**Tracked robot chassis for club fleets**

**Who and why**
- We run after-school robotics clubs. We own the robots and mend them between sessions.
- We need a small tank-style chassis: two motor-driven tracks under a flat deck. Pupils add the controller, battery and sensors.
- Pupils choose it for its looks, so the running gear should resemble a full-size tank's.

**Volume and cost**
- 3,000 a year.
- Works cost up to €55, motors included, with tooling spread over three years.

**Size and mass**
- Fits a storage tray 320 × 300 × 130 mm, loose leads aside.
- Up to 1.5 kg, so that a child can carry it.
- At least 15 mm clear under the body, for stray cables.

**Load and driving**
- Carries 5 kg on the deck.
- Boxes may overhang the deck, so nothing that moves may stand above it.
- Flat deck area of at least 120 × 100 mm.
- With 5 kg aboard: at least 0.3 m/s on the flat, a 10° ramp, and turning on the spot.
- Never above 0.5 m/s.
- Empty, it crosses a 20 mm door sill.
- Withstands being stalled against a wall at full voltage.

**Must fit**
- Our motor driver: 9 V, two channels, 1.2 A each continuous (22 W in all), 4.5 A peak. Motor leads end free at the rear.
- Our deck fittings: four 6 mm holes in a row across the front, 18 and 36 mm each side of the middle.
- Our sensor bracket: a 13 mm hole between two 3.5 mm holes 21 mm apart, on a front face that looks forward and 20° up.

**Environment**
- Dry indoor floors, with dust and grit.

**Repair**
- A broken piece of track, a wheel or a motor is replaced on its own, with hand tools, within 15 minutes.

---

**1. What the tracks must pull**

I take 1.4 kg for the chassis, so 6.4 kg or 62.8 N loaded, and a rolling drag of 0.1.

- 10° ramp: 62.8 × (sin 10° + 0.1 cos 10°) = 17.1 N, or 8.5 N a track.
- Spin turn, 172 mm of track on the floor, 219 mm between track centres, floor friction 0.5: 0.5 × 62.8 × 172 / (4 × 219) + 3.1 = 9.3 N a track. This sets the motor's continuous rating.
- Stall against a wall sets the strength of the frame.

**2. Sprocket at the top, in the middle**

A sprocket at the rear would have about half a turn of track round it, but its teeth and motor would sit where the robot hits things. I put it high, between the end wheels, with the motors back to back under the deck. The price is a wrap of only about 30°, so two or three teeth carry the pull and their shape matters (section 4).

The deck's top is at 115 mm. The track over the sprocket reaches about 108 mm, so an overhanging box clears it.

Each side has four wheels on the ground, 57.4 mm apart, and one in front, 31.5 mm higher. The track rises to that wheel at about 30°, so a 20 mm sill meets a slope.

**3. Motor and speed**

Twenty teeth at 8.2 mm pitch move 164 mm of track a turn, on a pitch radius of 26.2 mm. The spin turn needs 9.3 N × 26.2 mm = 0.24 N m.

A bought 25 mm gear motor for 9 V gives 0.29 N m at 1.2 A and 150 rpm free.

- Free speed is 0.41 m/s. On the flat with 5 kg it turns at about 137 rpm, or 0.37 m/s.
- A 100 rpm gearing would run at 0.27 m/s even unloaded. A 300 rpm gearing would halve the torque at 1.2 A to about 0.15 N m, too little to turn on the spot within the driver's continuous rating.
- Stalled, it gives 0.93 N m, or 35.5 N of track pull.

**4. Keeping a short wrap in mesh**

- Each sprocket has two toothed rings. The outer drives the links' projecting ends; the inner enters windows in the links.
- Flanks leave the seat at 8°, almost square to the seated link that pulls, so the pull hardly lifts it. A 0.8 mm flat in each gap makes room for a worn track's longer pitch.
- The inner ring has 0.5 mm of room each side in its window. Its tips are thinned by 0.6 mm a side, to draw in a link that arrives off centre.
- An aluminium coupling stops on the end of the motor shaft, which lines the teeth up with the track. Its tapered square holds both sprocket halves without play.

The sprocket overhangs on the gearbox's bush. At stall that is 35.5 N × 39.5 mm = 1.4 N m, about 220 MPa of bending in the 4 mm shaft, or 260 where its flat begins. An outboard bearing would need a second frame outside the track. Whether shaft and bush can do without it is open: the motor's maker must confirm this side load, or the motor must change.

**5. Tracks that are mended link by link**

A one-piece rubber belt is quieter, but one tear scraps it. I use 78 acetal links a side, 45 mm wide, on 1.2 mm stainless pins. Only the pin's neck is pressed, and a 1 mm punch drives it out. One link serves both tracks, turned round, so one mould makes all 156.

The rear axle slides 4.5 mm in a slot. Drawing it back 4.2 mm takes up one whole pitch, so no sprung tensioner is needed.

**6. Wheels and axles**

All ten wheels are alike: two ABS discs glued together, with a gap for the track's guide horns, and two rubber tyres. Twenty ball bearings a chassis would strain the cost. Greased plain bores carry about 29 N in driving, 29 / (6.5 × 9.1) = 0.5 MPa.

An M4 screw alone would bend, so it clamps a stepped steel sleeve to the plate. At stall the rear wheel pulls 70 N at 39 mm, or 2.7 N m. The sleeve's journal sees about 58 MPa in bending.

**7. Frame in three bent sheets**

A moulded tub would need a large mould for 3,000 a year. Two side plates and a deck in aluminium 5052-H32 need none, and they keep the mass down.

The front axle sets the thickness, 3 mm. Its 66 N × 40.5 mm = 2.7 N m, taken wholly across the hole's section, (18.2 − 4.3) × 3² / 6 = 20.9 mm³, gives about 128 MPa; the alloy typically yields at 193, but some sheet at 160 or less. In 2.5 mm sheet, about 76 g lighter, it would be about 186 MPa, and such sheet would bend. The deck needs less but shares the 3 mm stock.

The deck is 144 × 146 mm, with a notch in each side. Its front lip folds down by 70° and so holds the sensor bracket at 20° up.

**8. Leads**

Each motor has a 100 nF capacitor across its tags, against brush noise. A tie straps the leads to the can, so that a pull never reaches the solder. All four leads leave at the rear in one sleeve.

Spare motors are supplied with capacitor, leads and tie already fitted. They need no plug, as the leads end free at the rear, where pupils join them to the driver and part them again.

**How it is made**

- Deck and side plates: laser-cut and folded. The side plates share one outline, mirrored.
- Links, discs, sprockets, caps: injection-moulded.
- Tyres: compression-moulded natural rubber.
- Axle sleeves: turned free-cutting steel, blackened.
- Couplings: turned and milled aluminium 6061-T6.
- Track pins: headed from stainless wire.
- Bought: gear motors, capacitors, screws, nuts, washers, ties, leads.

**Assembly**

1. Press both sprocket halves onto each coupling, fit washer and screw, and snap in the cap. The gears never take the pressing force.
2. Screw the motors to the plates, solder on the capacitors and leads, and tie the leads to the cans. Slide the couplings on and tighten the set screws on the flats.
3. Glue up the wheels, grease them, and bolt each on with its sleeve.
4. Join the sides with the deck and four screws.
5. Lay each track round as an open strip, press in the last pin, draw the rear axle back and clamp it.

**Service**

- Link: slacken the rear axle and punch out two pins.
- Wheel: open the track and undo one screw and nut.
- Motor: part the leads from the driver and slip off their sleeve. Open the track, slacken the set screw, draw off the sprocket with its coupling, remove two screws and take the motor out with its leads.

**Check against the brief**

- Tray: met; 290 × 264 × 117 mm with the rear axle fully back, in 320 × 300 × 130.
- Mass: not shown yet, an estimated 1.39 kg against 1.5; to be weighed.
- Clearance: met, 16.5 mm under the plates against 15.
- Deck area: met, 144 × 111 mm between the notches against 120 × 100.
- Nothing moving above the deck: met; the track reaches 108 mm, the deck 115.
- 5 kg on the deck: met; 49 N × 219 mm / 4, from track centre to track centre, over 216 mm³ in 3 mm sheet is 12 MPa.
- Speed: met by calculation, 0.37 m/s loaded (at least 0.3) and 0.41 m/s free (at most 0.5).
- Ramp and spin turn: the motors suffice, with 11 N a track against 8.5 and 9.3. Grip is to be tested; the ramp needs a friction of 0.18 from bare acetal.
- 20 mm sill: to be tested.
- Stall: not met yet, and to be tested. By calculation the plates hold, with 128 MPa at the front axle, but the sheet must be ordered with a certified yield of 160; EN 485-2 allows 130, which leaves almost no margin. Still open are the motor's shaft and bush, the sleeve's seat over the rear slot, with the axle at each end, and the heat in the motors, at 9 V × 4.5 A = 40 W each. That warms 98 g of motor by almost 1 °C a second and can burn a child's hand. Each motor needs a resettable fuse that carries 1.2 A and trips at stall; how soon it must trip has to be tested, and whether it trips at all when the tracks slip at the wall. At a friction of 0.5 they do so at 0.5 × 62.8 / 2 = 15.7 N each, under half the stall pull, and the motors still heat. That draws about 2 A, at which a fuse that carries 1.2 A may never trip, so each motor also needs a thermal cut-out.
- Deck fittings and bracket: met; 6 mm holes 18 and 36 mm each side of the middle, and a 13 mm hole between two of 3.5 mm, 21 mm apart.
- Driver: met in driving, as the spin turn's 0.24 N m takes under 1.2 A a channel; 2 × 9 V × 1.2 A = 22 W. Open at stall, where each motor takes the full 4.5 A peak: the clubs must say how long the driver bears that, and the fuse must trip sooner. A sudden reversal at full speed would pass 4.5 A, so the controller must ramp it.
- Tank look: met in form, by the dished wheels, spoked sprockets and moulded bolt heads.
- Dust: to be tested; nothing is sealed.
- Repair in 15 minutes: to be tested. The motor is the slowest job. A bare spare would need a soldering iron and a new tie; one supplied ready wired needs hand tools only.
- Cost: not costed; parts, labour and tooling over 9,000 chassis must be summed against €55 before release. The single link, the single wheel, plain bores, fixed axles and the sheet frame serve it.

Known weak spots:

- The gearbox bush wears first under heavy use.
- A full-speed wall hit with 5 kg aboard may bend the plates' front ends. A stall begins with such a hit, so the 3 mm sheet must be tested in it.
- Under load the rear wheel leans outboard, so links may reach the sprocket an estimated 0.9 mm off centre; the teeth accept 1.1 mm.

**Hot motors**

The model that follows has no fuses or thermal cut-outs for its motors yet. A stalled motor can burn a child, so this holds up its release.

design.py (build123d, millimetres) builds the pieces and their assembly, and ends with product, the parts list, where each made piece names the folder of its shop programs. Its other words: bodies: what moves as one, the first standing still; joins: how the copies of a body hold; joints: a tree, each at 0 in the pose drawn; rolls: how it runs on the floor; cables: drawn only; order: each copy with the way it comes from, and how far; show: about six seconds of the product at work; along: threaded on before the wire is fixed; carries: the load of its use; yearly: how many are made in a year; spec: the ratings, loads, sizes and flows of such a product; drives: what moves each axis; tools: tool points with their payload. Part 1 of 2:

FILE: design.py
"""Tracked robot chassis with a raised deck and a top-centre drive. The front is at -x, the left track at -y."""
from math import acos, asin, atan2, copysign, cos, degrees, dist, hypot, pi, radians, sin, tan

from build123d import *


# Axes
WHEEL_D = 50
AXLE_Z = 30.5
AXLE_STEP = 57.4  # seven links
FRONT_AXLE = (-111, 62)
DRIVE_AXIS = (-25.5, 78.5)
GROUND_AXLES = [(k * AXLE_STEP, AXLE_Z) for k in (-1, 0, 1, 2)]
AXLES = [FRONT_AXLE, *GROUND_AXLES]
REAR_AXLE = AXLES[-1]

# Deck
SHEET_T, BEND_R = 3, 3  # the side plates too
DECK_TOP = 115
DECK_FRONT, DECK_REAR, DECK_W = -69, 75, 146
CORNER_R = 1
NOTCH_FROM, NOTCH_TO, NOTCH_DEPTH, NOTCH_R = -23, 41.5, 17.5, 6
MOUNT_D, MOUNT_X, MOUNT_YS = 6, -45.5, (-36, -18, 18, 36)
DECK_SCREW_XS, DECK_SCREW_Y = (-51, 69), 67
LIP_ANGLE, LIP_W, LIP_L = 70, 112, 27.5
LIP_HOLE_D, LIP_HOLE_AT, LIP_SCREW_D, LIP_SCREW_STEP = 13, 13, 3.5, 21

# Side plates
PLATE_Y, PLATE_BOTTOM = 73, 16.5  # PLATE_Y: inner face
TAB_TOP = DECK_TOP - SHEET_T
WALL_TOP = TAB_TOP - SHEET_T - BEND_R
WALL_REAR, WALL_FRONT_FOOT, WALL_REAR_FOOT = 83, 87, 56
NOSE_R, TAIL_R, TAIL_X, KNEE_X = 8, 11, 117.5, -58
TABS = [(DECK_FRONT, -29.5), (44, DECK_REAR)]
TAB_L = 15
AXLE_HOLE_D = 4.3
SLOT_TRAVEL = 4.5  # under the rear axle's sleeve and washer; it takes up one link's length of track

# Gear motor, 25 mm class: two M3 holes 17 apart, boss 7, shaft 4 with a flat at 3.5
GEARBOX_D, GEARBOX_L, CAN_D, CAN_L = 25, 21, 24.4, 31
MOTOR_BOSS_D, MOTOR_BOSS_L, MOTOR_SCREW_STEP, MOTOR_THREAD_L = 7, 2.5, 17, 5
SHAFT_D, SHAFT_FLAT, SHAFT_L, SHAFT_FLAT_L, SHAFT_INSIDE = 4, 3.5, 14.5, 10.5, 8
TAG_STEP, TAG_W, TAG_T, TAG_L = 17, 2.4, 0.5, 4
BUSH_BORE, BRUSH_CAP_D, BRUSH_CAP_L, MOTOR_HOLE_D = 4.04, 23, 2, 7.3

# Track. A link's own pin is at x = 0 and the next at x = PITCH; y runs inward from its outer edge, z toward the ground.
PITCH, LINKS, TRACK_W, TRACK_Y = 8.2, 78, 45, 132  # TRACK_Y: outer edge
KNUCKLE_R, TONGUE_R, HINGE_PLAY = 1.9, 1.6, 0.2
BAR_TOP = AXLE_Z - WHEEL_D / 2 - KNUCKLE_R
WRAP_R = hypot(WHEEL_D / 2 + KNUCKLE_R, PITCH / 2)  # the circle of pins round a wheel
BAR_W, BAR_FOOT_W, BAR_END_R, BAR_END_L = 2.2, 2.6, 4.5, 4
BAR_GROOVE_W, BAR_GROOVE = 0.8, [(1.1, 2), (3.4, 3)]  # in the bar's curved end: (y, z) of its floor
BAR_NOTCHES, BAR_NOTCH_W, BAR_NOTCH_DEPTH = (13.5, 24.5, 35.5), 1.2, 0.8
SOLE_FROM = 3.3  # it ties the driven end of the barrel to the link
TONGUES = [(4.8, 9), (14, 19), (25.5, 29.7), (38.3, 42.5)]
WINDOW = (30.8, 34)  # for the inner ring of teeth
RIB_TOP, RIB_T, RIB_SPLAY, CROSS_RIB_X = 2.6, 0.8, 1.1, 3
CLEAT_Y, CLEAT_L, CLEAT_W = 35.9, 3.4, 1.3
HORN_YS, HORN_H, HORN_FOOT, HORN_TIP = (9.6, 23.2), 5, (4, 1.8), (1.4, 1)
EDGE_LUG_Y, EDGE_LUG_H, EDGE_LUG_FOOT, EDGE_LUG_TIP = 44, 1.8, (4, 1), (3.6, 0.8)
PIN_HEAD_D, PIN_HEAD_H, PIN_SINK_D, PIN_SINK = 2, 0.5, 2.2, 0.6
PIN_D, PIN_L, PIN_POINT_L, PIN_NECK_D, PIN_NECK_L = 1.2, 44.2, 1, 1.45, 2.5
PIN_GROOVE = (0.8, 1.5)  # round the neck; the acetal closes into it and keeps the pin from walking out
PIN_SEAT_D, BARREL_BORE, TONGUE_BORE = 1.4, 1.3, 1.4  # the shank slides through all three, and only the neck is pressed
# The bores close in by their play, so that a pulled track keeps its pitch
BARREL_SHIFT, TONGUE_SHIFT = ((bore - PIN_D) / 2 - 0.01 for bore in (BARREL_BORE, TONGUE_BORE))

# Road wheels; depths are from the outer face
WHEEL_Y, WHEEL_W, WALL = 129.5, 32.5, 1.8
RIM_D, FLANGE_D, FLANGE_T, RIM_LIP = 43, 46, 1.2, 0.9
OUTER_TYRE_W, INNER_TYRE_W, TYRE_EDGE_R = 4.5, 9, 0.8
TYRE_BORE = RIM_D + 0.1  # glued on
TYRE_STEP_D, TYRE_STEP = 46, 0.5
DISH_DEPTH, DISH_FLOOR_D, HUB_RING_D, HUB_RING_H = 5.4, 19, 16, 1
HUB_BOLTS, HUB_BOLT_CIRCLE, HUB_BOLT_D, HUB_BOLT_H = 6, 12.6, 1.4, 0.8
HEAD_HOLE_D, HEAD_DEPTH = 9.2, 14.5
HUB_D, HUB_JOINT, HUB_END = 13, 16.5, 35.5
SPIGOT_D, SPIGOT_L, WHEEL_BORE, LAND_L = 9.6, 7.5, 6.5, 5  # the room between the two bores holds silicone grease
# The axle screw, at 2 N m, clamps a stepped steel sleeve to the plate. The sleeve takes the bending and sets the end play.
# Its journal has the taper of the wheel's drafted bores, so that they bear over their whole length.
AXLE_L, END_PLAY, AXLE_SLEEVE_D, AXLE_SLEEVE_BORE, JOURNAL_D, JOURNAL_ROOT_R = 50, 0.2, 10, 4.2, 6.3, 0.4
AXLE_SLEEVE_Y = PLATE_Y + SHEET_T
SHOULDER_L, JOURNAL_L = WHEEL_Y - HUB_END - END_PLAY - AXLE_SLEEVE_Y, HUB_END - HEAD_DEPTH + 2 * END_PLAY

# Mouldings and turned edges
PLAY, LEAD_IN, ROOT_R, EDGE_BREAK = 0.2, 0.4, 0.3, 0.3
DRAFT_ANGLE, LEAN = 0.6, 0.1  # LEAN: the draft of a wall up to 10 deep
DRAFT = tan(radians(DRAFT_ANGLE))

# Sprockets; depths are from the face of the toothed ring
TEETH, TIP_D, TOOTH_W, SEAT_R, SEAT_L, TIP_R = 20, 56, 2.2, 2, 0.8, 0.9  # SEAT_L: the gap's flat floor, room for a worn track's longer pitch
FLANK_ANGLE, FLANK_R, FLANK_ARC = 8, 4, 50  # at the seat the flank stands square to the pulling link, which so stays down on the short wrap even if slack
PITCH_R = PITCH / 2 / sin(pi / TEETH)
TOOTH_RELIEF = 0.6  # at the tip, on each side that passes a link's sole; it draws a link that arrives off centre onto the tooth
SPROCKET_Y, SPROCKET_W = 131.5, 33
RING_D, RIM_BORE, RIM_T, RIM_SINK, RIM_DEPTH = 42.6, 37.6, 2, 1.2, 5.5
RING_BOLT_CIRCLE, RING_BOLT_D, RING_BOLT_H = 45.4, 1.2, 0.5
SPOKES, SPOKE_T, DRUM_D, DRUM_SINK, DRUM_DEPTH = 10, 1.6, 22, 5, 10
SOCKET_D, SOCKET_DEPTH, NECK_D, KEY_FLATS, KEY_LEAD_IN = 10.4, 14.5, 12, 6, 1
INNER_HUB_L = 8
OUTER_HUB_END = SPROCKET_W - INNER_HUB_L
CAP_D, CAP_TOP_D, CAP_EDGE_H, CAP_H, CAP_LAND, CAP_WALL = 20, 17.5, 2.2, 3, 1.5, 1.4
CAP_SPIGOT_L, ARM_L, ARM_W, ARM_T, ARM_SLIT, BARB, BARB_AT, BARB_ANGLE = 3, 8.5, 3, 0.95, 1.3, 0.4, 7.3, 55
CATCH_W, CATCH_Y, CATCH_DEPTH = 3.8, 4.9, DRUM_SINK + BARB_AT - BARB  # two windows for the cap's barbs
CAP_KEY_W, CAP_KEY_R = 1.6, 6  # two ribs and their slots let the cap home only where its barbs meet the windows
PRISE_W, PRISE_H = 3.5, 1  # a notch under the rim at each arm, between two spokes
CAP_BOLTS, CAP_BOLT_CIRCLE, CAP_BOLT_D, CAP_BOLT_H, CAP_BOSS_D = 5, 12.6, 3.4, 1.2, 3
CAP_STUD_D, CAP_STUD_AT, CAP_STUD_STEP = 1.2, 5.8, 2

# Coupling. Its bore's flat floor stops on the end of the motor's shaft, which puts the teeth in line with the track.
SHAFT_BORE, SHAFT_BORE_L, SET_SCREW_AT, STEM_THREAD_L, STEM_DRILL_L = 4.02, 11, 6.5, 8.5, 11
COUPLING_Y = PLATE_Y + SHAFT_L - SHAFT_BORE_L
BODY_D, SNOUT_D, SNOUT_L, STEM_D = 14, 10, 2.5, 8  # the snout passes between the heads of the motor's screws
STEM_FLATS = KEY_FLATS + 0.05  # at its end; the square tapers like the sprocket's bores, and both halves sit tight on it
BODY_L = SPROCKET_Y - SPROCKET_W - COUPLING_Y
COUPLING_L = SPROCKET_Y - SOCKET_DEPTH - COUPLING_Y - 0.5  # short of the washer, so that the screw, at 0.25 N m, clamps both halves to the shoulder
M3, M3_CORE, M3_PITCH, M4 = 3, 2.5, 0.5, 4

# Standard parts. The motor, sprocket and set screws have a nylon locking patch
M3_CLEAR = 3.4
M4_SMALL_WASHER = (4.3, 8, 0.5)  # ISO 7092
M3_WIDE_WASHER = (3.2, 9, 0.8)  # ISO 7093
M4_NUT, M3_NUT, M4_LOCK_H, M3_LOCK_H = (7, 3.2), (5.5, 2.4), 5, 4
M4_CAP_HEAD, M3_CAP_HEAD, M3_BUTTON_HEAD = (7, 4, 3), (5.5, 3, 2.5), (5.7, 1.65, 2)  # across, high, key
DECK_SCREW_L, MOTOR_SCREW_L, SPROCKET_SCREW_L, SET_SCREW_L = 12, 6, 8, 5

# Leads
LEAD_D, SLEEVE_D = 1.3, 4
SLEEVE_AT, SLEEVE_L, SLEEVE_TURN, LEAD_TAIL = (64, -33, 65), 105, -6, 16
CAPACITOR_D, CAPACITOR_T, CAPACITOR_WIRE, CAPACITOR_AT = 5, 2.5, 0.5, 8
TIE_Y, TIE_W, TIE_T, TIE_HEAD = 30, 2.5, 1, 4.5

BASE = (Align.CENTER, Align.CENTER, Align.MIN)
HANGING = (Align.CENTER, Align.CENTER, Align.MAX)


def half_section(points, root_r=0):
    """A closed outline of (radius, z), to be revolved about z. root_r rounds its square and sharper inside corners."""
    corners = [Vector(point) for point in points]
    bends = [(b, (b - a).get_signed_angle(c - b)) for a, b, c in zip(corners[-1:] + corners, corners, corners[1:] + corners)]
    hand = copysign(1, sum(angle for _, angle in bends))
    roots = [corner for corner, angle in bends if angle * hand < -60]
    with BuildSketch(Plane.XZ) as section:
        with BuildLine():
            Polyline(*points, close=True)
        make_face()
        if root_r:
            fillet([v for v in section.vertices() if Vector(v) in roots], root_r)
    return section.sketch


def toward(point, length, angle):
    return point[0] + length * cos(angle), point[1] + length * sin(angle)


def bearing(a, b):
    return atan2(b[1] - a[1], b[0] - a[0])


def touch(point, centre, radius, hand):
    """Where a line from the point touches the circle."""
    return toward(centre, radius, bearing(centre, point) + hand * acos(radius / dist(point, centre)))


def deck_outline():
    """The deck's flat top, up to the start of the lip's bend."""
    with BuildSketch() as top:
        with Locations(((DECK_FRONT + DECK_REAR) / 2, 0)):
            Rectangle(DECK_REAR - DECK_FRONT, DECK_W)
        with Locations(*[((NOTCH_FROM + NOTCH_TO) / 2, side * DECK_W / 2) for side in (-1, 1)]):
            RectangleRounded(NOTCH_TO - NOTCH_FROM, 2 * NOTCH_DEPTH, NOTCH_R, mode=Mode.SUBTRACT)
        fillet([v for v in top.vertices() if abs(v.Y) > DECK_W / 2 - 0.1], CORNER_R)
        with Locations(*[(MOUNT_X, y) for y in MOUNT_YS]):
            Circle(MOUNT_D / 2, mode=Mode.SUBTRACT)
        with Locations(*[(x, side * DECK_SCREW_Y) for x in DECK_SCREW_XS for side in (-1, 1)]):
            Circle(M3_CLEAR / 2, mode=Mode.SUBTRACT)
    return top.sketch


def lip_outline():
    """The lip from the end of its bend, reaching toward -x."""
    with BuildSketch() as lip:
        with BuildLine():
            arc = ThreePointArc((0, -LIP_W / 2), (-LIP_L, 0), (0, LIP_W / 2))
            Line(arc @ 1, arc @ 0)
        make_face()
        with Locations((-LIP_HOLE_AT, 0)):
            Circle(LIP_HOLE_D / 2, mode=Mode.SUBTRACT)
            with GridLocations(0, LIP_SCREW_STEP, 1, 2):
                Circle(LIP_SCREW_D / 2, mode=Mode.SUBTRACT)
    return lip.sketch


def make_deck():
    bend_axis = Axis((DECK_FRONT, 0, -BEND_R), (0, -1, 0))
    with BuildPart() as deck:
        extrude(deck_outline(), SHEET_T)
        with BuildSketch(Plane.YZ.offset(DECK_FRONT)):
            Rectangle(LIP_W, SHEET_T, align=(Align.CENTER, Align.MIN))
        revolve(axis=bend_axis, revolution_arc=LIP_ANGLE)
        extrude((Pos(DECK_FRONT, 0) * lip_outline()).rotate(bend_axis, LIP_ANGLE), SHEET_T)
    return deck.part


def wall_outline():
    """The upright part of a side plate, in x and height."""
    shoulder, knee, haunch = (DECK_FRONT, WALL_FRONT_FOOT), (KNEE_X, PLATE_BOTTOM), (WALL_REAR, WALL_REAR_FOOT)
    tail = (TAIL_X, PLATE_BOTTOM + TAIL_R)
    with BuildSketch() as wall:
        with BuildLine():
            upper = Polyline(touch(shoulder, FRONT_AXLE, NOSE_R, 1), shoulder, (DECK_FRONT, WALL_TOP), (WALL_REAR, WALL_TOP), haunch, touch(haunch, tail, TAIL_R, -1))
            lower = Polyline((TAIL_X, PLATE_BOTTOM), knee, touch(knee, FRONT_AXLE, NOSE_R, -1))
            ThreePointArc(upper @ 1, (TAIL_X + TAIL_R, tail[1]), lower @ 0)
            ThreePointArc(lower @ 1, (FRONT_AXLE[0] - NOSE_R, FRONT_AXLE[1]), upper @ 0)
        make_face()
        fillet([v for v in wall.vertices() if (round(v.X, 1), round(v.Y, 1)) in (shoulder, knee, haunch, (WALL_REAR, WALL_TOP))], SHEET_T)
        with Locations(*AXLES[:-1]):
            Circle(AXLE_HOLE_D / 2, mode=Mode.SUBTRACT)
        with Locations(REAR_AXLE):
            SlotCenterToCenter(SLOT_TRAVEL, AXLE_HOLE_D, mode=Mode.SUBTRACT)
        with Locations(DRIVE_AXIS):  # the gearbox's boss and screws
            Circle(MOTOR_HOLE_D / 2, mode=Mode.SUBTRACT)
            with GridLocations(MOTOR_SCREW_STEP, 0, 2, 1):
                Circle(M3_CLEAR / 2, mode=Mode.SUBTRACT)
    return wall.sketch


def tab_outline(start, end):
    """A tab from the end of its bend."""
    with BuildSketch() as tab:
        with Locations((start, 0)):
            Rectangle(end - start, TAB_L - SHEET_T - BEND_R, align=Align.MIN)
        fillet(tab.vertices().group_by(Axis.Y)[-1], SHEET_T)
    return tab.sketch


def make_left_plate():
    """Its inner face lies at y = 0, and the tabs point to +y."""
    with BuildPart() as plate:
        extrude(Plane.XZ * wall_outline(), SHEET_T, dir=(0, -1, 0))
        for start, end in TABS:
            with BuildSketch(Plane.XY.offset(WALL_TOP)):
                with Locations((start, -SHEET_T)):
                    Rectangle(end - start, SHEET_T, align=Align.MIN)
            revolve(axis=Axis((0, BEND_R, WALL_TOP), (-1, 0, 0)), revolution_arc=90)
            extrude(Pos(0, BEND_R, TAB_TOP) * tab_outline(start, end), -SHEET_T)
        with Locations(*[(x, PLATE_Y - DECK_SCREW_Y, TAB_TOP) for x in DECK_SCREW_XS]):
            Hole(M3_CLEAR / 2, SHEET_T)
    return plate.part


def make_right_plate():
    with BuildPart() as plate:
        add(mirror(make_left_plate(), Plane.XZ, mode=Mode.PRIVATE))
    return plate.part


def across(y):
    """A link's side view at y; an extrusion by a negative amount runs inward."""
    return Plane.XZ.offset(-y)


def make_link():
    pocket = TONGUE_R + HINGE_PLAY
    sole_end = PITCH - KNUCKLE_R - HINGE_PLAY
    crotch, tip = KNUCKLE_R + RIB_T, PITCH - BAR_FOOT_W / 2 - HINGE_PLAY
    inset = RIB_T + RIB_SPLAY * (1 - crotch / tip)
    with BuildPart() as link:
        # The cross bar, with its notches and its grooved end
        with BuildSketch(across(0)):
            Trapezoid(BAR_FOOT_W, BAR_TOP, degrees(atan2(2 * BAR_TOP, BAR_FOOT_W - BAR_W)), align=(Align.CENTER, Align.MIN))
        extrude(amount=-TRACK_W)
        with BuildSketch(Plane.YZ):
            Rectangle(BAR_END_L, BAR_TOP, align=Align.MIN)
            with Locations((BAR_END_L, BAR_TOP - BAR_END_R)):
                Circle(BAR_END_R, mode=Mode.SUBTRACT)
            with Locations(*[(y, BAR_TOP) for y in BAR_NOTCHES]):
                Rectangle(BAR_NOTCH_W, 2 * BAR_NOTCH_DEPTH)
        extrude(amount=KNUCKLE_R, both=True, mode=Mode.SUBTRACT)
        with BuildSketch(Plane.YZ):
            Polygon(*BAR_GROOVE, *[(y, BAR_TOP) for y, _ in BAR_GROOVE[::-1]], align=None)
        extrude(amount=BAR_GROOVE_W / 2, both=True, mode=Mode.SUBTRACT)
        # The barrel that the sprocket drives
        with BuildSketch(across(0)):
            Circle(KNUCKLE_R)
        extrude(amount=-TRACK_W)
        # The sole that the wheels run on, each side of the window
        for start, end in ((SOLE_FROM, WINDOW[0]), (WINDOW[1], TRACK_W)):
            with Locations((0, start, -KNUCKLE_R)):
                Box(sole_end, end - start, KNUCKLE_R, align=Align.MIN)
        # Tongues that reach under the next link's bar, each with two splayed ribs
        for start, end in TONGUES:
            with BuildSketch(across(start)):
                with Locations((PITCH, 0)):
                    Circle(TONGUE_R)
                with Locations((sole_end, -TONGUE_R)):
                    Rectangle(PITCH - sole_end, TONGUE_R, align=Align.MIN)
            extrude(amount=start - end)
            with BuildSketch():
                Polygon((0, start + RIB_SPLAY), (tip, start), (tip, end), (0, end - RIB_SPLAY), align=None)
                Polygon((crotch, start + inset), (tip, start + RIB_T), (tip, end - RIB_T), (crotch, end - inset), align=None, mode=Mode.SUBTRACT)
            extrude(amount=RIB_TOP)
        # Cross ribs between the tongues, the cleat beside the window, and the rib along the inner edge
        with BuildSketch():
            for (_, start), (end, _) in zip(TONGUES[:2], TONGUES[1:]):
                with Locations((CROSS_RIB_X, (start + end) / 2)):
                    Rectangle(RIB_T, end - start + 2 * RIB_SPLAY)
            with Locations((PITCH / 2, CLEAT_Y)):
                Rectangle(CLEAT_W, CLEAT_L)
            with Locations((0, TRACK_W - RIB_T)):
                Rectangle(sole_end, RIB_T, align=Align.MIN)
        extrude(amount=RIB_TOP)
        # Pockets for the tongues of the link before
        with BuildSketch(Plane.XY.offset(pocket)):
            for start, end in TONGUES:
                with Locations((0, (start + end) / 2)):
                    Rectangle(2 * KNUCKLE_R, end - start + 2 * HINGE_PLAY)
        extrude(amount=-pocket - KNUCKLE_R, taper=-1, mode=Mode.SUBTRACT)
        # Guide horns, and the low lug under the inner edge
        for y, height, foot, top in [*((y, HORN_H, HORN_FOOT, HORN_TIP) for y in HORN_YS), (EDGE_LUG_Y, EDGE_LUG_H, EDGE_LUG_FOOT, EDGE_LUG_TIP)]:
            for drop, size in ((0, foot), (height, top)):
                with BuildSketch(Plane.XY.offset(-KNUCKLE_R - drop)):
                    with Locations((PITCH / 2, y)):
                        Rectangle(*size)
            loft()
        # Pin bores. The pin goes in from the outer edge, and a 1 mm punch drives it out from the inner
        with BuildSketch(across(0)):
            with Locations((BARREL_SHIFT, 0)):
                Circle(BARREL_BORE / 2)
            with Locations((PITCH - TONGUE_SHIFT, 0)):
                Circle(TONGUE_BORE / 2)
        extrude(amount=-TRACK_W, mode=Mode.SUBTRACT)
        with BuildSketch(across(0)):
            Circle(PIN_SEAT_D / 2)
        extrude(amount=-TONGUES[0][0], mode=Mode.SUBTRACT)
        with BuildSketch(across(0)):
            Circle(PIN_SINK_D / 2)
        extrude(amount=-PIN_SINK, mode=Mode.SUBTRACT)
    return link.part


PIN_SHANK = [(0, -PIN_L), (PIN_D / 5, -PIN_L), (PIN_D / 2, PIN_POINT_L - PIN_L), (PIN_D / 2, -PIN_NECK_L - ROOT_R), (PIN_NECK_D / 2, -PIN_NECK_L)]
PIN_HEAD = [(PIN_NECK_D / 2, 0), (PIN_HEAD_D / 2, 0), (PIN_HEAD_D / 2, PIN_HEAD_H), (0, PIN_HEAD_H)]


def make_pin():
    """Its point finds the knuckles' bores, and its neck leads into the seat by a cone."""
    groove = [(PIN_NECK_D / 2, -PIN_GROOVE[1]), (PIN_D / 2, -PIN_GROOVE[1]), (PIN_D / 2, -PIN_GROOVE[0]), (PIN_NECK_D / 2, -PIN_GROOVE[0])]
    # The knurl on its neck is left plain
    with BuildPart() as pin:
        revolve(half_section(PIN_SHANK + groove + PIN_HEAD), Axis.Z)
    return pin.part


def bore_at(depth):
    """A point of the one cone that both discs' bores lie on."""
    return WHEEL_BORE / 2 + (depth - HEAD_DEPTH) * DRAFT, -depth


def make_outer_disc():
    rim, hub, hole, spigot, ring = RIM_D / 2, HUB_D / 2, HEAD_HOLE_D / 2, SPIGOT_D / 2, HUB_RING_D / 2
    back, end, tip, floor = OUTER_TYRE_W + FLANGE_T, HUB_JOINT + SPIGOT_L, spigot - SPIGOT_L * DRAFT, DISH_FLOOR_D / 2
    face = [(hole - HEAD_DEPTH * DRAFT, -HEAD_DEPTH), (hole, HUB_RING_H - DISH_DEPTH), (ring, HUB_RING_H - DISH_DEPTH), (ring, -DISH_DEPTH),
            (floor, -DISH_DEPTH), (rim - RIM_LIP - LEAD_IN, -RIM_LIP), (rim - RIM_LIP, 0), (rim - LEAD_IN, 0)]
    tyre_seat = [(rim - LEAN, -LEAD_IN), (rim, -OUTER_TYRE_W), (FLANGE_D / 2, -OUTER_TYRE_W), (FLANGE_D / 2, -back), (rim - WALL + LEAN, -back)]
    underside = [(rim - WALL, -RIM_LIP - WALL - LEAD_IN), (rim - WALL - LEAD_IN, -RIM_LIP - WALL), (floor, -DISH_DEPTH - WALL), (hub + 2 * LEAN, -DISH_DEPTH - WALL), (hub, -HUB_JOINT)]
    bearing_end = [(spigot, -HUB_JOINT), (tip, LEAD_IN - end), (tip - LEAD_IN, -end), (bore_at(end)[0] + LEAD_IN, -end), bore_at(end - LEAD_IN), bore_at(HEAD_DEPTH)]
    with BuildPart() as disc:
        revolve(half_section(face + tyre_seat + underside + bearing_end, ROOT_R), Axis.Z)
        with BuildSketch(Plane.XY.offset(HUB_RING_H - DISH_DEPTH)):
            with PolarLocations(HUB_BOLT_CIRCLE / 2, HUB_BOLTS):
                RegularPolygon(HUB_BOLT_D / 2, 6)
        extrude(amount=HUB_BOLT_H)
    return disc.part


def make_inner_disc():
    """It shares the outer disc's origin, and is glued onto its spigot."""
    rim, hub, socket, ring, boss = RIM_D / 2, HUB_D / 2, (SPIGOT_D + PLAY) / 2, HUB_RING_D / 2, AXLE_SLEEVE_D / 2
    shoulder, web, floor = WHEEL_W - INNER_TYRE_W, WHEEL_W - DISH_DEPTH, HUB_END - LAND_L
    hollow = [(socket + LEAD_IN, -HUB_JOINT), (hub, -HUB_JOINT), (hub + 2 * LEAN, WALL - web), (ring, WALL - web),
              (rim - WALL - LEAN - LEAD_IN, RIM_LIP + WALL - WHEEL_W), (rim - WALL - LEAN, RIM_LIP + WALL + LEAD_IN - WHEEL_W), (rim - WALL, FLANGE_T - shoulder)]
    tyre_seat = [(FLANGE_D / 2, FLANGE_T - shoulder), (FLANGE_D / 2, -shoulder), (rim, -shoulder), (rim - 1.5 * LEAN, LEAD_IN - WHEEL_W), (rim - LEAD_IN, -WHEEL_W)]
    face = [(rim - RIM_LIP, -WHEEL_W), (rim - RIM_LIP - LEAD_IN, RIM_LIP - WHEEL_W), (ring, -web), (hub, -web), (hub - LEAN, -floor - 1), (boss + LEAN, -floor - WALL), (boss, -HUB_END)]
    bearing_end = [(bore_at(HUB_END)[0] + LEAD_IN, -HUB_END), bore_at(HUB_END - LEAD_IN), bore_at(floor),
                   (socket - (floor - HUB_JOINT) * DRAFT, -floor), (socket - LEAD_IN * DRAFT, -HUB_JOINT - LEAD_IN)]
    with BuildPart() as disc:
        revolve(half_section(hollow + tyre_seat + face + bearing_end, ROOT_R), Axis.Z)
    return disc.part


def tyre(width):
    """Its face is at z = 0. It is glued to the rim, against the flange."""
    with BuildPart() as ring:
        revolve(half_section([(TYRE_BORE / 2, -width), (WHEEL_D / 2, -width), (WHEEL_D / 2, 0), (TYRE_STEP_D / 2 + TYRE_STEP, 0), (TYRE_STEP_D / 2, -TYRE_STEP), (TYRE_BORE / 2, -TYRE_STEP)]), Axis.Z)
        fillet([e for e in ring.edges().filter_by(GeomType.CIRCLE) if e.radius > WHEEL_D / 2 - 0.1], TYRE_EDGE_R)
    return ring.part


def make_outer_tyre():
    return tyre(OUTER_TYRE_W)


def make_inner_tyre():
    return tyre(INNER_TYRE_W)


def make_axle_sleeve():
    """Its foot stands on the plate at z = 0. The wheel turns on its journal, between the shoulder and the screw's washer."""
    with BuildPart() as sleeve:
        Cylinder(AXLE_SLEEVE_D / 2, SHOULDER_L, align=BASE)
        with Locations((0, 0, SHOULDER_L)):
            Cone(JOURNAL_D / 2 + JOURNAL_L * DRAFT, JOURNAL_D / 2, JOURNAL_L, align=BASE)
        foot, shoulder, end = sleeve.edges().filter_by(GeomType.CIRCLE).group_by(Axis.Z)
        root, rim = shoulder.sort_by(SortBy.RADIUS)
        chamfer([*foot, rim, *end], EDGE_BREAK)
        fillet(root, JOURNAL_ROOT_R)
        Hole(AXLE_SLEEVE_BORE / 2)
    return sleeve.part


def keyed_bore(z, along=0):
    """The section that grips the flats of the coupling's tapered square and clears its corners, so far along from its small end."""
    flats = KEY_FLATS + 2 * along * DRAFT
    with BuildSketch(Plane.XY.offset(z)) as section:
        Circle((STEM_D + PLAY) / 2)
        Rectangle(flats, flats, mode=Mode.INTERSECT)
    return section.sketch


def tooth_relief(depth, way):
    """The wedge that comes off the teeth's side at that depth, from the pitch circle out past their tips."""
    beyond = TIP_D - PITCH_R
    return half_section([(PITCH_R, -depth), (beyond, -depth), (beyond, 2 * way * TOOTH_RELIEF - depth)])


def spoked_ring():
    """The toothed ring, rim and spokes that both halves of a sprocket have. A tooth lies on +x."""
    drum, rim, ring = DRUM_D / 2, RIM_BORE / 2, RING_D / 2
    flank = radians(FLANK_ANGLE)
    with BuildSketch() as gap:  # between two teeth, about the seated barrel
        with BuildLine():
            face = JernArc((-SEAT_R * sin(flank), SEAT_L / 2 + SEAT_R * cos(flank)), (cos(flank), sin(flank)), FLANK_R, FLANK_ARC)
            seat = RadiusArc((-SEAT_R, SEAT_L / 2), face @ 0, SEAT_R)
            Line(seat @ 0, (-SEAT_R, -SEAT_L / 2))
            Line(face @ 1, ((face @ 1).X, -(face @ 1).Y))
            mirror([seat, face], Plane.XZ)
        make_face()
    with BuildPart() as spoke:  # arched from the hub up to the rim
        with BuildSketch(Plane.XZ):
            with BuildLine():
                back = Polyline((rim, -RIM_SINK), (rim + 1, -RIM_SINK), (rim + 1, -RIM_DEPTH), (rim, -RIM_DEPTH),
                                (drum, -DRUM_DEPTH), (drum - 1, -DRUM_DEPTH), (drum - 1, -DRUM_SINK), (drum - LEAN, -DRUM_SINK))
                TangentArc(back @ 0, back @ 1, tangent=(-1, 0))
            make_face()
        extrude(amount=SPOKE_T, both=True)
        with BuildSketch(Plane.YZ):
            with Locations((0, -DRUM_DEPTH)):
                Trapezoid(SPOKE_T, DRUM_DEPTH, 89, align=(Align.CENTER, Align.MIN))
        extrude(amount=ring, mode=Mode.INTERSECT)
    with BuildPart() as wheel:
        with BuildSketch() as teeth:
            Circle(TIP_D / 2)
            with PolarLocations(PITCH_R, TEETH, 180 / TEETH):
                add(gap.sketch, mode=Mode.SUBTRACT)
            fillet([v for v in teeth.vertices() if hypot(v.X, v.Y) > TIP_D / 2 - 0.01 and abs(v.Y) > 0.01], TIP_R)
            Circle(ring, mode=Mode.SUBTRACT)
        extrude(amount=-TOOTH_W)
        revolve(tooth_relief(TOOTH_W, 1), Axis.Z, mode=Mode.SUBTRACT)
        revolve(half_section([(rim + LEAN, -RIM_SINK), (ring, -RIM_SINK), (ring + 1, -TOOTH_W), (rim + RIM_T + LEAN, -TOOTH_W - 1),
                              (rim + RIM_T, -RIM_DEPTH), (rim, -RIM_DEPTH)]), Axis.Z)
        with PolarLocations(0, SPOKES):
            add(spoke.part)
    return wheel.part


# The cored drum that the spokes spring from, from its face round to its underside
DRUM_PROFILE = [(DRUM_D / 2 - LEAN, -DRUM_SINK), (DRUM_D / 2, -DRUM_DEPTH), (DRUM_D / 2 - SPOKE_T + LEAN, -DRUM_DEPTH), (DRUM_D / 2 - SPOKE_T, -DRUM_SINK - WALL)]


def catch_windows():
    """Two windows in the socket's wall, open toward the back."""
    with BuildPart() as windows:
        with BuildSketch(Plane.XY.offset(-CATCH_DEPTH)):
            with PolarLocations(CATCH_Y, 2, 90):
                Rectangle(2 * WALL, CATCH_W, align=(Align.MIN, Align.CENTER))
        extrude(amount=CATCH_DEPTH - OUTER_HUB_END, taper=-DRAFT_ANGLE)
    return windows.part


def make_outer_sprocket():
    """It drives the links' projecting ends. Its socket takes the screw and the cap."""
    socket, neck = SOCKET_D / 2, NECK_D / 2
    with BuildPart() as half:
        add(spoked_ring())
        with BuildSketch():
            with PolarLocations(RING_BOLT_CIRCLE / 2, TEETH):
                Circle(RING_BOLT_D / 2)
        extrude(amount=RING_BOLT_H)
        revolve(half_section([
            (0, -SOCKET_DEPTH), (socket - (SOCKET_DEPTH - DRUM_SINK) * DRAFT, -SOCKET_DEPTH), (socket, -DRUM_SINK - LEAD_IN), (socket + LEAD_IN, -DRUM_SINK),
            *DRUM_PROFILE, (socket + WALL + LEAN, -DRUM_SINK - WALL), (socket + WALL, -SOCKET_DEPTH - 1), (neck + LEAN, -SOCKET_DEPTH - 2),
            (neck, -OUTER_HUB_END), (0, -OUTER_HUB_END)], ROOT_R), Axis.Z)
        extrude(keyed_bore(-SOCKET_DEPTH), SOCKET_DEPTH - OUTER_HUB_END, taper=-DRAFT_ANGLE, mode=Mode.SUBTRACT)
        with Locations((0, 0, -OUTER_HUB_END)):
            Cone(STEM_D / 2 + LEAD_IN, KEY_FLATS / 2, KEY_LEAD_IN, align=BASE, mode=Mode.SUBTRACT)
        add(catch_windows(), mode=Mode.SUBTRACT)
        with BuildSketch(Plane.XY.offset(-DRUM_SINK)):  # slots for the cap's ribs
            Rectangle(2 * CAP_KEY_R + PLAY, CAP_KEY_W + PLAY)
        extrude(amount=-CAP_SPIGOT_L - LEAD_IN, taper=DRAFT_ANGLE, mode=Mode.SUBTRACT)
    return half.part


def make_inner_sprocket():
    """Its teeth enter the links' windows. Its hub, level with their face, bears on the coupling's shoulder."""
    neck = NECK_D / 2
    with BuildPart() as half:
        add(spoked_ring())
        revolve(tooth_relief(0, -1), Axis.Z, mode=Mode.SUBTRACT)
        revolve(half_section([(0, 0), (neck, 0), (neck + LEAN, -DRUM_SINK), *DRUM_PROFILE, (neck + LEAN, -DRUM_SINK - WALL), (neck, -INNER_HUB_L), (0, -INNER_HUB_L)], ROOT_R), Axis.Z)
        extrude(keyed_bore(-INNER_HUB_L, OUTER_HUB_END - SOCKET_DEPTH), INNER_HUB_L, taper=-DRAFT_ANGLE, mode=Mode.SUBTRACT)
        Cone(KEY_FLATS / 2, STEM_D / 2 + LEAD_IN, KEY_LEAD_IN, align=HANGING, mode=Mode.SUBTRACT)
    return half.part


def prise_notches():
    """Through the cap's rim, for a 3 mm screwdriver."""
    with BuildPart() as notches:
        with BuildSketch():
            with PolarLocations(CAP_D / 2, 2, 90):
                Rectangle(2 * (CAP_WALL + PRISE_H), PRISE_W)
        extrude(amount=PRISE_H, taper=5)
    return notches.part


def make_hub_cap():
    """A dome with five bolt heads, two studs and a centre boss. Two barbed arms snap into the sprocket; their sloped backs let it be prised off."""
    spigot, top, rim, ceiling = (SOCKET_D - PLAY) / 2, CAP_TOP_D / 2, CAP_D / 2, CAP_EDGE_H - CAP_WALL
    barb, arm, throat = spigot + BARB, ARM_W / 2, spigot - BARB_AT * DRAFT
    with BuildPart() as cap:
        with BuildSketch(Plane.XZ):
            with BuildLine():
                under = Polyline((top, CAP_EDGE_H), (rim, CAP_LAND), (rim, 0), (rim - CAP_WALL, 0), (top - CAP_WALL / 2, ceiling),
                                 (barb + 2 * LEAN, ceiling + LEAD_IN), (barb + LEAN, 0), (spigot, 0), (throat, (barb - throat) / tan(radians(BARB_ANGLE)) - BARB_AT), (barb, -BARB_AT),
                                 (spigot - BARB / 2, -ARM_L), (spigot - ARM_T, -ARM_L), (spigot - ARM_T - LEAN, CAP_H - CAP_WALL), (0, CAP_H - CAP_WALL), (0, CAP_H))
                TangentArc(under @ 1, under @ 0, tangent=(1, 0))
            make_face()
        revolve(axis=Axis.Z)
        with BuildSketch(Plane.XZ):  # frees the arms, and leaves a short pilot between them
            Polygon((arm - LEAN, -ARM_L), (rim, -ARM_L), (rim, -CAP_SPIGOT_L), (arm + ARM_SLIT + LEAN, -CAP_SPIGOT_L), (arm + ARM_SLIT, 0), (arm, 0), align=None)
            mirror(about=Plane.YZ)
        extrude(amount=rim, both=True, mode=Mode.SUBTRACT)
        with BuildSketch(Plane.XY.offset(CAP_LAND)):  # the key ribs, which taper to find their slots
            with PolarLocations(CAP_KEY_R, 2):
                Rectangle(CAP_WALL, CAP_KEY_W, align=(Align.MAX, Align.CENTER))
        extrude(amount=-CAP_LAND - CAP_SPIGOT_L, taper=1)
        add(prise_notches(), mode=Mode.SUBTRACT)
        with BuildSketch(Plane.XY.offset(CAP_EDGE_H)):
            with PolarLocations(CAP_BOLT_CIRCLE / 2, CAP_BOLTS, 180):
                RegularPolygon(CAP_BOLT_D / 2, 6, rotation=30)
            with Locations(*[(CAP_STUD_AT, way * CAP_STUD_STEP / 2) for way in (-1, 1)]):
                Circle(CAP_STUD_D / 2)
        extrude(amount=CAP_BOLT_H)
        with Locations((0, 0, CAP_EDGE_H)):
            Cylinder(CAP_BOSS_D / 2, CAP_H - CAP_EDGE_H + CAP_BOLT_H, align=BASE)
        chamfer(cap.edges().group_by(Axis.Z)[-1], LEAD_IN)
    return cap.part


def drilled(d, depth):
    """A blind hole from z = 0 upward, with the drill's point."""
    return half_section([(0, 0), (d / 2, 0), (d / 2, depth), (0, depth + d / 2 / tan(radians(59)))])


def make_coupling():
    """Its motor end is at z = 0; the set screw and one flat of the square face +y."""
    body, snout, stem = BODY_D / 2, SNOUT_D / 2, STEM_D / 2
    with BuildPart() as square:
        with BuildSketch(Plane.XY.offset(COUPLING_L)):
            Rectangle(STEM_FLATS, STEM_FLATS)
        extrude(amount=BODY_L - COUPLING_L, taper=-DRAFT_ANGLE)
        revolve(half_section([(0, BODY_L), (stem, BODY_L), (stem, COUPLING_L - LEAD_IN), (stem - LEAD_IN, COUPLING_L), (0, COUPLING_L)]), Axis.Z, mode=Mode.INTERSECT)
    with BuildPart() as coupling:
        revolve(half_section([(0, 0), (snout - LEAD_IN, 0), (snout, LEAD_IN), (snout, SNOUT_L), (body - LEAD_IN, SNOUT_L), (body, SNOUT_L + LEAD_IN),
                              (body, BODY_L - LEAD_IN), (body - LEAD_IN, BODY_L), (0, BODY_L)]), Axis.Z)
        add(square.part)
        Cylinder(SHAFT_BORE / 2, SHAFT_BORE_L, align=BASE, mode=Mode.SUBTRACT)
        Cone(SHAFT_BORE / 2 + LEAD_IN, SHAFT_BORE / 2, LEAD_IN, align=BASE, mode=Mode.SUBTRACT)
        revolve(Pos(0, 0, COUPLING_L) * Rot(180, 0, 0) * drilled(M3_CORE, STEM_DRILL_L), Axis.Z, mode=Mode.SUBTRACT)
        with Locations((0, 0, COUPLING_L)):
            Cylinder(M3 / 2, STEM_THREAD_L, align=HANGING, mode=Mode.SUBTRACT)
        with Locations((0, 0, SET_SCREW_AT)):
            Cylinder(M3 / 2, body, rotation=(-90, 0, 0), align=BASE, mode=Mode.SUBTRACT)
    return coupling.part


def make_motor():
    """The gear motor's case: bush, gearbox, can, brush cap and two tags. Its mounting face is at z = 0."""
    bush, boss, gearbox, can, cap = BUSH_BORE / 2, MOTOR_BOSS_D / 2, GEARBOX_D / 2, CAN_D / 2, BRUSH_CAP_D / 2
    end, floor = GEARBOX_L + CAN_L, SHAFT_INSIDE + END_PLAY
    with BuildPart() as case:
        revolve(half_section([
            (0, -floor), (bush, -floor), (bush, MOTOR_BOSS_L), (boss - LEAD_IN, MOTOR_BOSS_L), (boss, MOTOR_BOSS_L - LEAD_IN), (boss, 0),
            (gearbox, 0), (gearbox, -GEARBOX_L), (cap, -GEARBOX_L), (can, cap - can - GEARBOX_L), (can, BRUSH_CAP_L - end),
            (cap, BRUSH_CAP_L - end), (cap, -end), (boss, -end), (boss, -end - BRUSH_CAP_L), (0, -end - BRUSH_CAP_L)]), Axis.Z)
        with GridLocations(MOTOR_SCREW_STEP, 0, 2, 1):
            Cylinder(M3 / 2, MOTOR_THREAD_L, align=HANGING, mode=Mode.SUBTRACT)
        with Locations((0, 0, -end)):
            with GridLocations(0, TAG_STEP, 1, 2):
                Box(TAG_W, TAG_T, TAG_L, align=HANGING)
    return case.part


def make_motor_shaft():
    with BuildPart() as shaft:
        with Locations((0, 0, -SHAFT_INSIDE)):
            Cylinder(SHAFT_D / 2, SHAFT_INSIDE + SHAFT_L, align=BASE)
        chamfer(shaft.edges().sort_by(Axis.Z)[-1], 0.3)
        with Locations((0, SHAFT_FLAT, SHAFT_L)):
            Box(SHAFT_D, SHAFT_D, SHAFT_FLAT_L, align=HANGING, mode=Mode.SUBTRACT)
    return shaft.part


def make_capacitor():
    """100 nF across the motor's tags, against brush noise. It shares the motor's axis."""
    leg_y = (TAG_STEP + TAG_T + CAPACITOR_WIRE) / 2
    with BuildPart() as capacitor:
        with Locations((CAPACITOR_AT, 0, 0)):
            Cylinder(CAPACITOR_D / 2, CAPACITOR_T)
        fillet(capacitor.edges().filter_by(GeomType.CIRCLE), 1)
        for way in (-1, 1):
            with BuildLine() as leg:
                FilletPolyline((CAPACITOR_AT, way), (CAPACITOR_AT, way * leg_y), (0, way * leg_y), radius=2)
            with BuildSketch(Plane(leg.line @ 0, z_dir=leg.line % 0)):
                Circle(CAPACITOR_WIRE / 2)
            sweep(path=leg.line)
    return capacitor.part


def make_cable_tie():
    """It straps both leads to the motor's can, so that a pull never reaches the solder."""
    can = CAN_D / 2
    corners = [(can + LEAD_D + 0.05, way * (LEAD_D + 0.1)) for way in (-1, 1)]
    with BuildSketch() as bundle:
        Circle(can)
        Polygon(touch(corners[0], (0, 0), can, -1), *corners, touch(corners[1], (0, 0), can, 1), align=None)
    with BuildPart() as tie:
        with BuildSketch():
            offset(bundle.sketch, TIE_T)
            add(bundle.sketch, mode=Mode.SUBTRACT)
        extrude(amount=TIE_W / 2, both=True)
        with Locations((-can - TIE_T / 2, 0)):
            Box(TIE_HEAD, TIE_HEAD, TIE_HEAD, align=(Align.MAX, Align.CENTER, Align.CENTER))
    return tie.part


def make_screw(d, length, head_d, head_h, key, domed=False):
    """ISO 4762, or ISO 7380 if domed."""
    with BuildPart() as screw:
        Cylinder(d / 2, length, align=HANGING)
        chamfer(screw.edges().sort_by(Axis.Z)[0], 0.12 * d)
        with BuildSketch(Plane.XZ):
            with BuildLine():
                crown = key * 0.6 if domed else head_d * 0.45
                edge = Polyline((crown, head_h), (0, head_h), (0, 0), (head_d / 2, 0), (head_d / 2, head_h * (0.15 if domed else 0.9)))
                RadiusArc(edge @ 0, edge @ 1, head_d / 2)
            make_face()
        revolve(axis=Axis.Z)
        with BuildSketch(Plane.XY.offset(head_h)):
            RegularPolygon(key / 2, 6, major_radius=False)
        extrude(amount=-0.55 * head_h, mode=Mode.SUBTRACT)
    return screw.part


def make_set_screw():
    with BuildPart() as screw:
        Cylinder(M3 / 2, SET_SCREW_L, align=HANGING)
        chamfer(screw.edges().sort_by(Axis.Z)[0], 0.36)
        with BuildSketch():
            RegularPolygon(0.75, 6, major_radius=False)
        extrude(amount=-1.5, mode=Mode.SUBTRACT)
    return screw.part


def make_lock_nut(d, flats, height, lock_h):
    """ISO 10511: lock_h high over its nylon ring."""
    corner = flats / 2 / cos(pi / 6)
    with BuildPart() as nut:
        with BuildSketch():
            RegularPolygon(corner, 6)
        extrude(amount=height)
        revolve(half_section([(d / 2, 0), (flats / 2, 0), (corner + 0.1, 0.15 * height), (corner + 0.1, 0.85 * height), (flats / 2, height), (d / 2, height)]), Axis.Z, mode=Mode.INTERSECT)
        revolve(half_section([(d / 2, height), (0.47 * flats, height), (0.47 * flats, lock_h - 0.5), (0.4 * flats, lock_h), (d / 2, lock_h)]), Axis.Z)
    return nut.part


def make_washer(bore, outside, length):
    with BuildPart() as ring:
        Cylinder(outside / 2, length, align=BASE)
        Hole(bore / 2)
    return ring.part


def track_pins():
    """Each hinge's (x, z), from the rear of the ground run forward, over the sprocket and back. What is too long sags behind the sprocket."""
    rear = REAR_AXLE
    ground = round(dist(GROUND_AXLES[0], rear) / PITCH) + 1
    pins = [(rear[0] + PITCH / 2 - k * PITCH, BAR_TOP) for k in range(ground + 1)]

    def heading(centre, radius):
        """The next link's way: along the tangent to this wheel, or onto its circle of pins."""
        far = dist(pins[-1], centre)
        near = far ** 2 - radius ** 2 < PITCH ** 2
        return bearing(pins[-1], centre) + (acos((far ** 2 + PITCH ** 2 - radius ** 2) / (2 * far * PITCH)) if near else asin(radius / far))

    wheels = [(GROUND_AXLES[0], WRAP_R), (FRONT_AXLE, WRAP_R), (DRIVE_AXIS, PITCH_R), (rear, WRAP_R)]
    for this, following in zip(wheels, wheels[1:]):
        while dist(pins[-1], this[0]) > this[1] + 0.01 or sin(heading(*this) - heading(*following)) > 0:
            pins.append(toward(pins[-1], PITCH, heading(*this)))
    # Between the sprocket and the rear wheel the links hang in an arc, each turned by the same angle.
    seated = pins[-1]
    step = 2 * asin(PITCH / 2 / WRAP_R)
    round_rear = [toward(rear, WRAP_R, (k + 0.5) * step - pi / 2) for k in range(int(radians(160) / step), 0, -1)]
    hanging = LINKS + 1 - len(pins) - len(round_rear)
    low, high = 0, 0.1
    for _ in range(50):
        turn = (low + high) / 2
        low, high = (turn, high) if PITCH * sin(hanging * turn / 2) / sin(turn / 2) > dist(seated, round_rear[0]) else (low, turn)
    for k in range(hanging - 1):
        pins.append(toward(pins[-1], PITCH, bearing(seated, round_rear[0]) + (k - (hanging - 1) / 2) * turn))
    return pins + round_rear, degrees(bearing(DRIVE_AXIS, seated)) + 180 / TEETH


PINS, SPROCKET_TURN = track_pins()
TAG_Y = PLATE_Y - GEARBOX_L - CAN_L - TAG_L / 2
SLEEVE = Plane(SLEEVE_AT, x_dir=(0, 0, 1), z_dir=Vector(1, 0, 0).rotate(Axis.Z, SLEEVE_TURN))
SIDES = {"left": -1, "right": 1}


def on_axis(side, at, y, turn=0, inward=False):
    """The place at y on a cross axis: z points away from the middle, and x lies at that turn above +x."""
    return Plane((at[0], side * y, at[1]), x_dir=(cos(radians(turn)), 0, sin(radians(turn))), z_dir=(0, -side if inward else side, 0)).location


def link_places(side):
    """Both tracks use one link, so they point opposite ways."""
    for k, pin in enumerate(PINS):
        way = bearing(pin, PINS[(k - side) % LINKS])
        yield Plane((pin[0], side * TRACK_Y, pin[1]), x_dir=(cos(way), 0, sin(way)), z_dir=(side * sin(way), 0, -side * cos(way))).location


def at_axles(y, inward=False):
    return [on_axis(side, axle, y, inward=inward) for side in SIDES.values() for axle in AXLES]


def at_drives(y, turn=SPROCKET_TURN, inward=False):
    return [on_axis(side, DRIVE_AXIS, y, turn, inward) for side in SIDES.values()]

if __name__ == "__main__":
    link, pin, cap = make_link(), make_pin(), make_hub_cap()
    outer_sprocket, inner_sprocket = make_outer_sprocket(), make_inner_sprocket()
    outer_disc, inner_disc, outer_tyre, inner_tyre = make_outer_disc(), make_inner_disc(), make_outer_tyre(), make_inner_tyre()
    axle_sleeve, coupling, motor, shaft = make_axle_sleeve(), make_coupling(), make_motor(), make_motor_shaft()
    capacitor, cable_tie = make_capacitor(), make_cable_tie()
    axle, sprocket_screw, set_screw = make_screw(M4, AXLE_L, *M4_CAP_HEAD), make_screw(M3, SPROCKET_SCREW_L, *M3_CAP_HEAD), make_set_screw()
    deck_screw, motor_screw = (make_screw(M3, length, *M3_BUTTON_HEAD, domed=True) for length in (DECK_SCREW_L, MOTOR_SCREW_L))
    lock_nut, deck_nut = make_lock_nut(M4, *M4_NUT, M4_LOCK_H), make_lock_nut(M3, *M3_NUT, M3_LOCK_H)
    axle_washer, sprocket_washer = make_washer(*M4_SMALL_WASHER), make_washer(*M3_WIDE_WASHER)
    corners = [(x, side * DECK_SCREW_Y) for side in SIDES.values() for x in DECK_SCREW_XS]
    outside, socket_floor, journal_end = PLATE_Y + SHEET_T, SPROCKET_Y - SOCKET_DEPTH, AXLE_SLEEVE_Y + SHOULDER_L + JOURNAL_L
    inside_slots = [on_axis(side, REAR_AXLE, PLATE_Y, inward=True) for side in SIDES.values()]
    assembly = Compound(children=[
        Pos(0, 0, TAB_TOP) * make_deck(),  # Deck-1
        Pos(0, -PLATE_Y, 0) * make_left_plate(),  # Left plate-1
        Pos(0, PLATE_Y, 0) * make_right_plate(),  # Right plate-1
        *[Pos(x, y, DECK_TOP) * deck_screw for x, y in corners],  # Deck screw
        *[Pos(x, y, TAB_TOP - SHEET_T) * Rot(180, 0, 0) * deck_nut for x, y in corners],  # Deck nut
        *[place * motor for place in at_drives(PLATE_Y, 0)],  # Gear motor
        *[place * shaft for place in at_drives(PLATE_Y)],  # Motor shaft
        *[place * Pos(way * MOTOR_SCREW_STEP / 2, 0) * motor_screw for place in at_drives(outside, 0) for way in (-1, 1)],  # Motor screw
        *[place * capacitor for place in at_drives(TAG_Y, 180)],  # Capacitor
        *[place * cable_tie for place in at_drives(TIE_Y, 0)],  # Cable tie
        *[place * coupling for place in at_drives(COUPLING_Y)],  # Coupling
        *[place * Pos(0, SHAFT_FLAT - SHAFT_D / 2 + SET_SCREW_L, SET_SCREW_AT) * Rot(-90, 0, 0) * set_screw for place in at_drives(COUPLING_Y)],  # Set screw
        *[place * inner_sprocket for place in at_drives(SPROCKET_Y - SPROCKET_W, inward=True)],  # Inner sprocket
        *[place * outer_sprocket for place in at_drives(SPROCKET_Y)],  # Outer sprocket
        *[place * sprocket_washer for place in at_drives(socket_floor)],  # Sprocket washer
        *[place * sprocket_screw for place in at_drives(socket_floor + M3_WIDE_WASHER[2])],  # Sprocket screw
        *[on_axis(side, DRIVE_AXIS, SPROCKET_Y - DRUM_SINK, SPROCKET_TURN + 180 * (side > 0)) * cap for side in SIDES.values()],  # Hub cap
        *[place * outer_disc for place in at_axles(WHEEL_Y)],  # Outer disc
        *[place * inner_disc for place in at_axles(WHEEL_Y)],  # Inner disc
        *[place * outer_tyre for place in at_axles(WHEEL_Y)],  # Outer tyre
        *[place * inner_tyre for place in at_axles(WHEEL_Y - WHEEL_W, inward=True)],  # Inner tyre
        *[place * axle_sleeve for place in at_axles(AXLE_SLEEVE_Y)],  # Axle sleeve
        *[place * axle_washer for place in at_axles(journal_end) + inside_slots],  # Axle washer
        *[place * axle for place in at_axles(journal_end + M4_SMALL_WASHER[2])],  # Axle screw
        *[on_axis(side, at, PLATE_Y - M4_SMALL_WASHER[2] * (at == REAR_AXLE), inward=True) * lock_nut for side in SIDES.values() for at in AXLES],  # Lock nut
        *[place * link for side in SIDES.values() for place in link_places(side)],  # Track link
        *[on_axis(side, at, TRACK_Y - PIN_SINK) * pin for side in SIDES.values() for at in PINS],  # Track pin
    ])

MOTOR = "gear motor 25 mm 9 V DC 150 rpm 1.2 A"
GREY = "#7f8992 plastic"
AHEAD = [0, -1, 0]  # what turns about this drives it forward
TRAVEL = PITCH * TEETH  # mm a turn of the sprocket
PAYLOAD_KG = 5


def copies(name, count, n):
    """The names of the nth side's copies."""
    return [f"{name}-{k + 1}" for k in range(count * (n - 1), count * n)]


def put(names, way, travel):
    return {"put": names if isinstance(names, list) else [names], "from": way, "travel": travel}


def wheel_steps(k, out):
    return [{"put": [f"Outer disc-{k}"]}, put(f"Outer tyre-{k}", out, 10), put(f"Inner disc-{k}", -out, 15), put(f"Inner tyre-{k}", -out, 15),
            put(f"Axle sleeve-{k}", -out, 30), put(f"Axle washer-{k}", out, 20), put(f"Axle screw-{k}", out, 70)]


def sprocket_steps(n, out):
    """Both halves are pressed up the taper to the shoulder before the coupling goes on the motor, whose gears so never take the force."""
    return [{"put": [f"Coupling-{n}"]}, put(f"Inner sprocket-{n}", out, 30), put(f"Outer sprocket-{n}", out, 20),
            put(f"Sprocket washer-{n}", out, 20), put(f"Sprocket screw-{n}", out, 25), put(f"Hub cap-{n}", out, 15)]


def drive_steps(n, hand, side, out):
    flat = Plane(on_axis(side, DRIVE_AXIS, 0, SPROCKET_TURN)).y_dir
    return [put([f"Gear motor-{n}", f"Motor shaft-{n}"], -out, 20), put(copies("Motor screw", 2, n), out, 20), put(f"Capacitor-{n}", -out, 10),
            {"put": [f"Cable tie-{n}"], "in_place": "tied"}, put(f"@{hand} sprocket", out, 20), put(f"Set screw-{n}", flat, 10)]


def track_steps(links, pins, side, out):
    """Each link's bar drops over the tongues of the one before, the last is swung up into the loop, and the pins are pressed in."""
    places = [Plane(place) for place in link_places(side)]
    first, *between, last = [-side * k % LINKS for k in range(10, 10 + LINKS)]
    hinge, swing = places[last], 40
    closing = {"put": [links[last]], "turn": {"at": hinge.origin, "axis": hinge.y_dir, "angle": swing},
               "path": [hinge.x_dir.rotate(Axis((0, 0, 0), hinge.y_dir), swing) * PITCH / 2, hinge.y_dir * (TRACK_W + 5)]}
    return [{"put": [links[first]]}, *(put(links[k], places[k].z_dir, 12) for k in between), closing, put(pins, out, TRACK_W + 5)]


def lead(colour, side, up, way_points):
    """From a motor's upper or lower tag, along its can under the tie, and through the sleeve to its loose end."""
    near_motor = lambda x, y, z: (DRIVE_AXIS[0] + x, side * y, DRIVE_AXIS[1] + up * z)
    on_can, outward = (CAN_D + LEAD_D) / 2, (0, side, 0)
    strapped = [(near_motor(TAG_W / 2, TAG_Y - 1, TAG_STEP / 2), (1, 0, 0)), (near_motor(on_can - 4, TAG_Y - 3, 4), (1, 0, -0.6 * up)),
                *((near_motor(on_can, y, 0.53 * LEAD_D), outward) for y in (TAG_Y + 4, TIE_Y + TIE_W)), (near_motor(on_can + 7, TIE_Y + 9, 1.5), (1, 0, -0.2))]
    lane = lambda along, spread=0: SLEEVE.from_local_coords((up * 0.53 * LEAD_D, -side * (0.53 * LEAD_D + spread), along))
    points = [*strapped, *way_points, *((lane(along), SLEEVE.z_dir) for along in (0, SLEEVE_L)), (lane(SLEEVE_L + LEAD_TAIL, 3), SLEEVE.z_dir - SLEEVE.y_dir * side * 0.3)]
    return {"d": LEAD_D, "finish": f"{colour} plastic", "through": [["frame", list(at), list(way)] for at, way in points]}


def wheel_ratio(axle):
    """A wheel's turns for one of the sprocket: the track wraps the end wheels, and the others roll on its straight run."""
    return TEETH * asin(PITCH / 2 / WRAP_R) / pi if axle in (FRONT_AXLE, REAR_AXLE) else TRAVEL / (pi * WHEEL_D)


def driven(turns, seconds):
    move = {"roll": turns * TRAVEL}
    for hand in SIDES:
        move[f"{hand} drive"] = 360 * turns
        move.update({f"{hand} wheel {k}": round(360 * turns * wheel_ratio(axle)) for k, axle in enumerate(AXLES, 1)})
    return {"move": move, "seconds": seconds}


bodies, joints, joins, drives, order = {"frame": []}, [], [], [], []
for n, (hand, side) in enumerate(SIDES.items(), 1):
    out = Vector(0, side, 0)
    links, pins = copies("Track link", LINKS, n), copies("Track pin", LINKS, n)
    turning = ("Motor shaft", "Coupling", "Set screw", "Inner sprocket", "Outer sprocket", "Sprocket washer", "Sprocket screw", "Hub cap")
    bodies[f"{hand} sprocket"] = [f"{name}-{n}" for name in turning]
    joints.append({"name": f"{hand} drive", "type": "hinge", "on": "frame", "moves": f"{hand} sprocket", "at": [DRIVE_AXIS[0], side * PLATE_Y, DRIVE_AXIS[1]], "axis": AHEAD})
    # The speed is that without load; at the rated torque it is 100 rpm. The peak is the stall torque.
    drives.append({"joint": f"{hand} drive", "by": [f"Gear motor-{n}", f"Motor shaft-{n}"], "rated": 0.29, "peak": 0.93, "speed": 900})
    joins += [[f"Hub cap-{n}", f"Outer sprocket-{n}", "snap"], [f"Capacitor-{n}", f"Gear motor-{n}", "solder"], [f"Cable tie-{n}", f"Gear motor-{n}", "tie"]]
    joins += [[f"Coupling-{n}", f"{half} sprocket-{n}", "press"] for half in ("Inner", "Outer")]
    order.append({"group": f"{hand} sprocket", "steps": sprocket_steps(n, out)})
    for k, pin_name in enumerate(pins):  # tight in one link; "linked" is a free hinge in the tongues of the next
        joins += [[pin_name, links[k], "press"], [pin_name, links[(k + side) % LINKS], "linked"]]
    steps = [{"put": [f"{hand.capitalize()} plate-1"]}, *drive_steps(n, hand, side, out)]
    for number, (x, z) in enumerate(AXLES, 1):
        wheel, k = f"{hand} wheel {number}", len(AXLES) * (n - 1) + number
        bodies[wheel] = [f"{name}-{k}" for name in ("Outer disc", "Inner disc", "Outer tyre", "Inner tyre")]
        joints.append({"name": wheel, "type": "hinge", "on": "frame", "moves": wheel, "at": [x, side * (WHEEL_Y - HUB_JOINT), z], "axis": AHEAD})
        joins += [[f"Outer disc-{k}", f"Inner disc-{k}", "glue"], [f"Outer tyre-{k}", f"Outer disc-{k}", "glue"], [f"Inner tyre-{k}", f"Inner disc-{k}", "glue"]]
        order.append({"group": wheel, "steps": wheel_steps(k, out)})
        slot_washer = [put(f"Axle washer-{2 * len(AXLES) + n}", -out, 15)] if (x, z) == REAR_AXLE else []
        steps += [put(f"@{wheel}", out, 75), *slot_washer, put(f"Lock nut-{k}", -out, 15)]
    order += [{"group": f"{hand} side", "steps": steps}, {"group": f"{hand} track", "steps": track_steps(links, pins, side, out)}]
UP, DOWN = [0, 0, 1], [0, 0, -1]
order += [
    {"put": ["@left side"]}, put("Deck-1", UP, 40), put(copies("Deck screw", 2, 1), UP, 15), put(copies("Deck nut", 2, 1), DOWN, 8),
    put("@right side", [0, 1, 0], 70), put(copies("Deck screw", 2, 2), UP, 15), put(copies("Deck nut", 2, 2), DOWN, 8),
    {"put": ["@left track"], "in_place": "wound"}, {"put": ["@right track"], "in_place": "wound"}]

product = {
    "name": "Tracked robot chassis",
    "yearly": 3000,
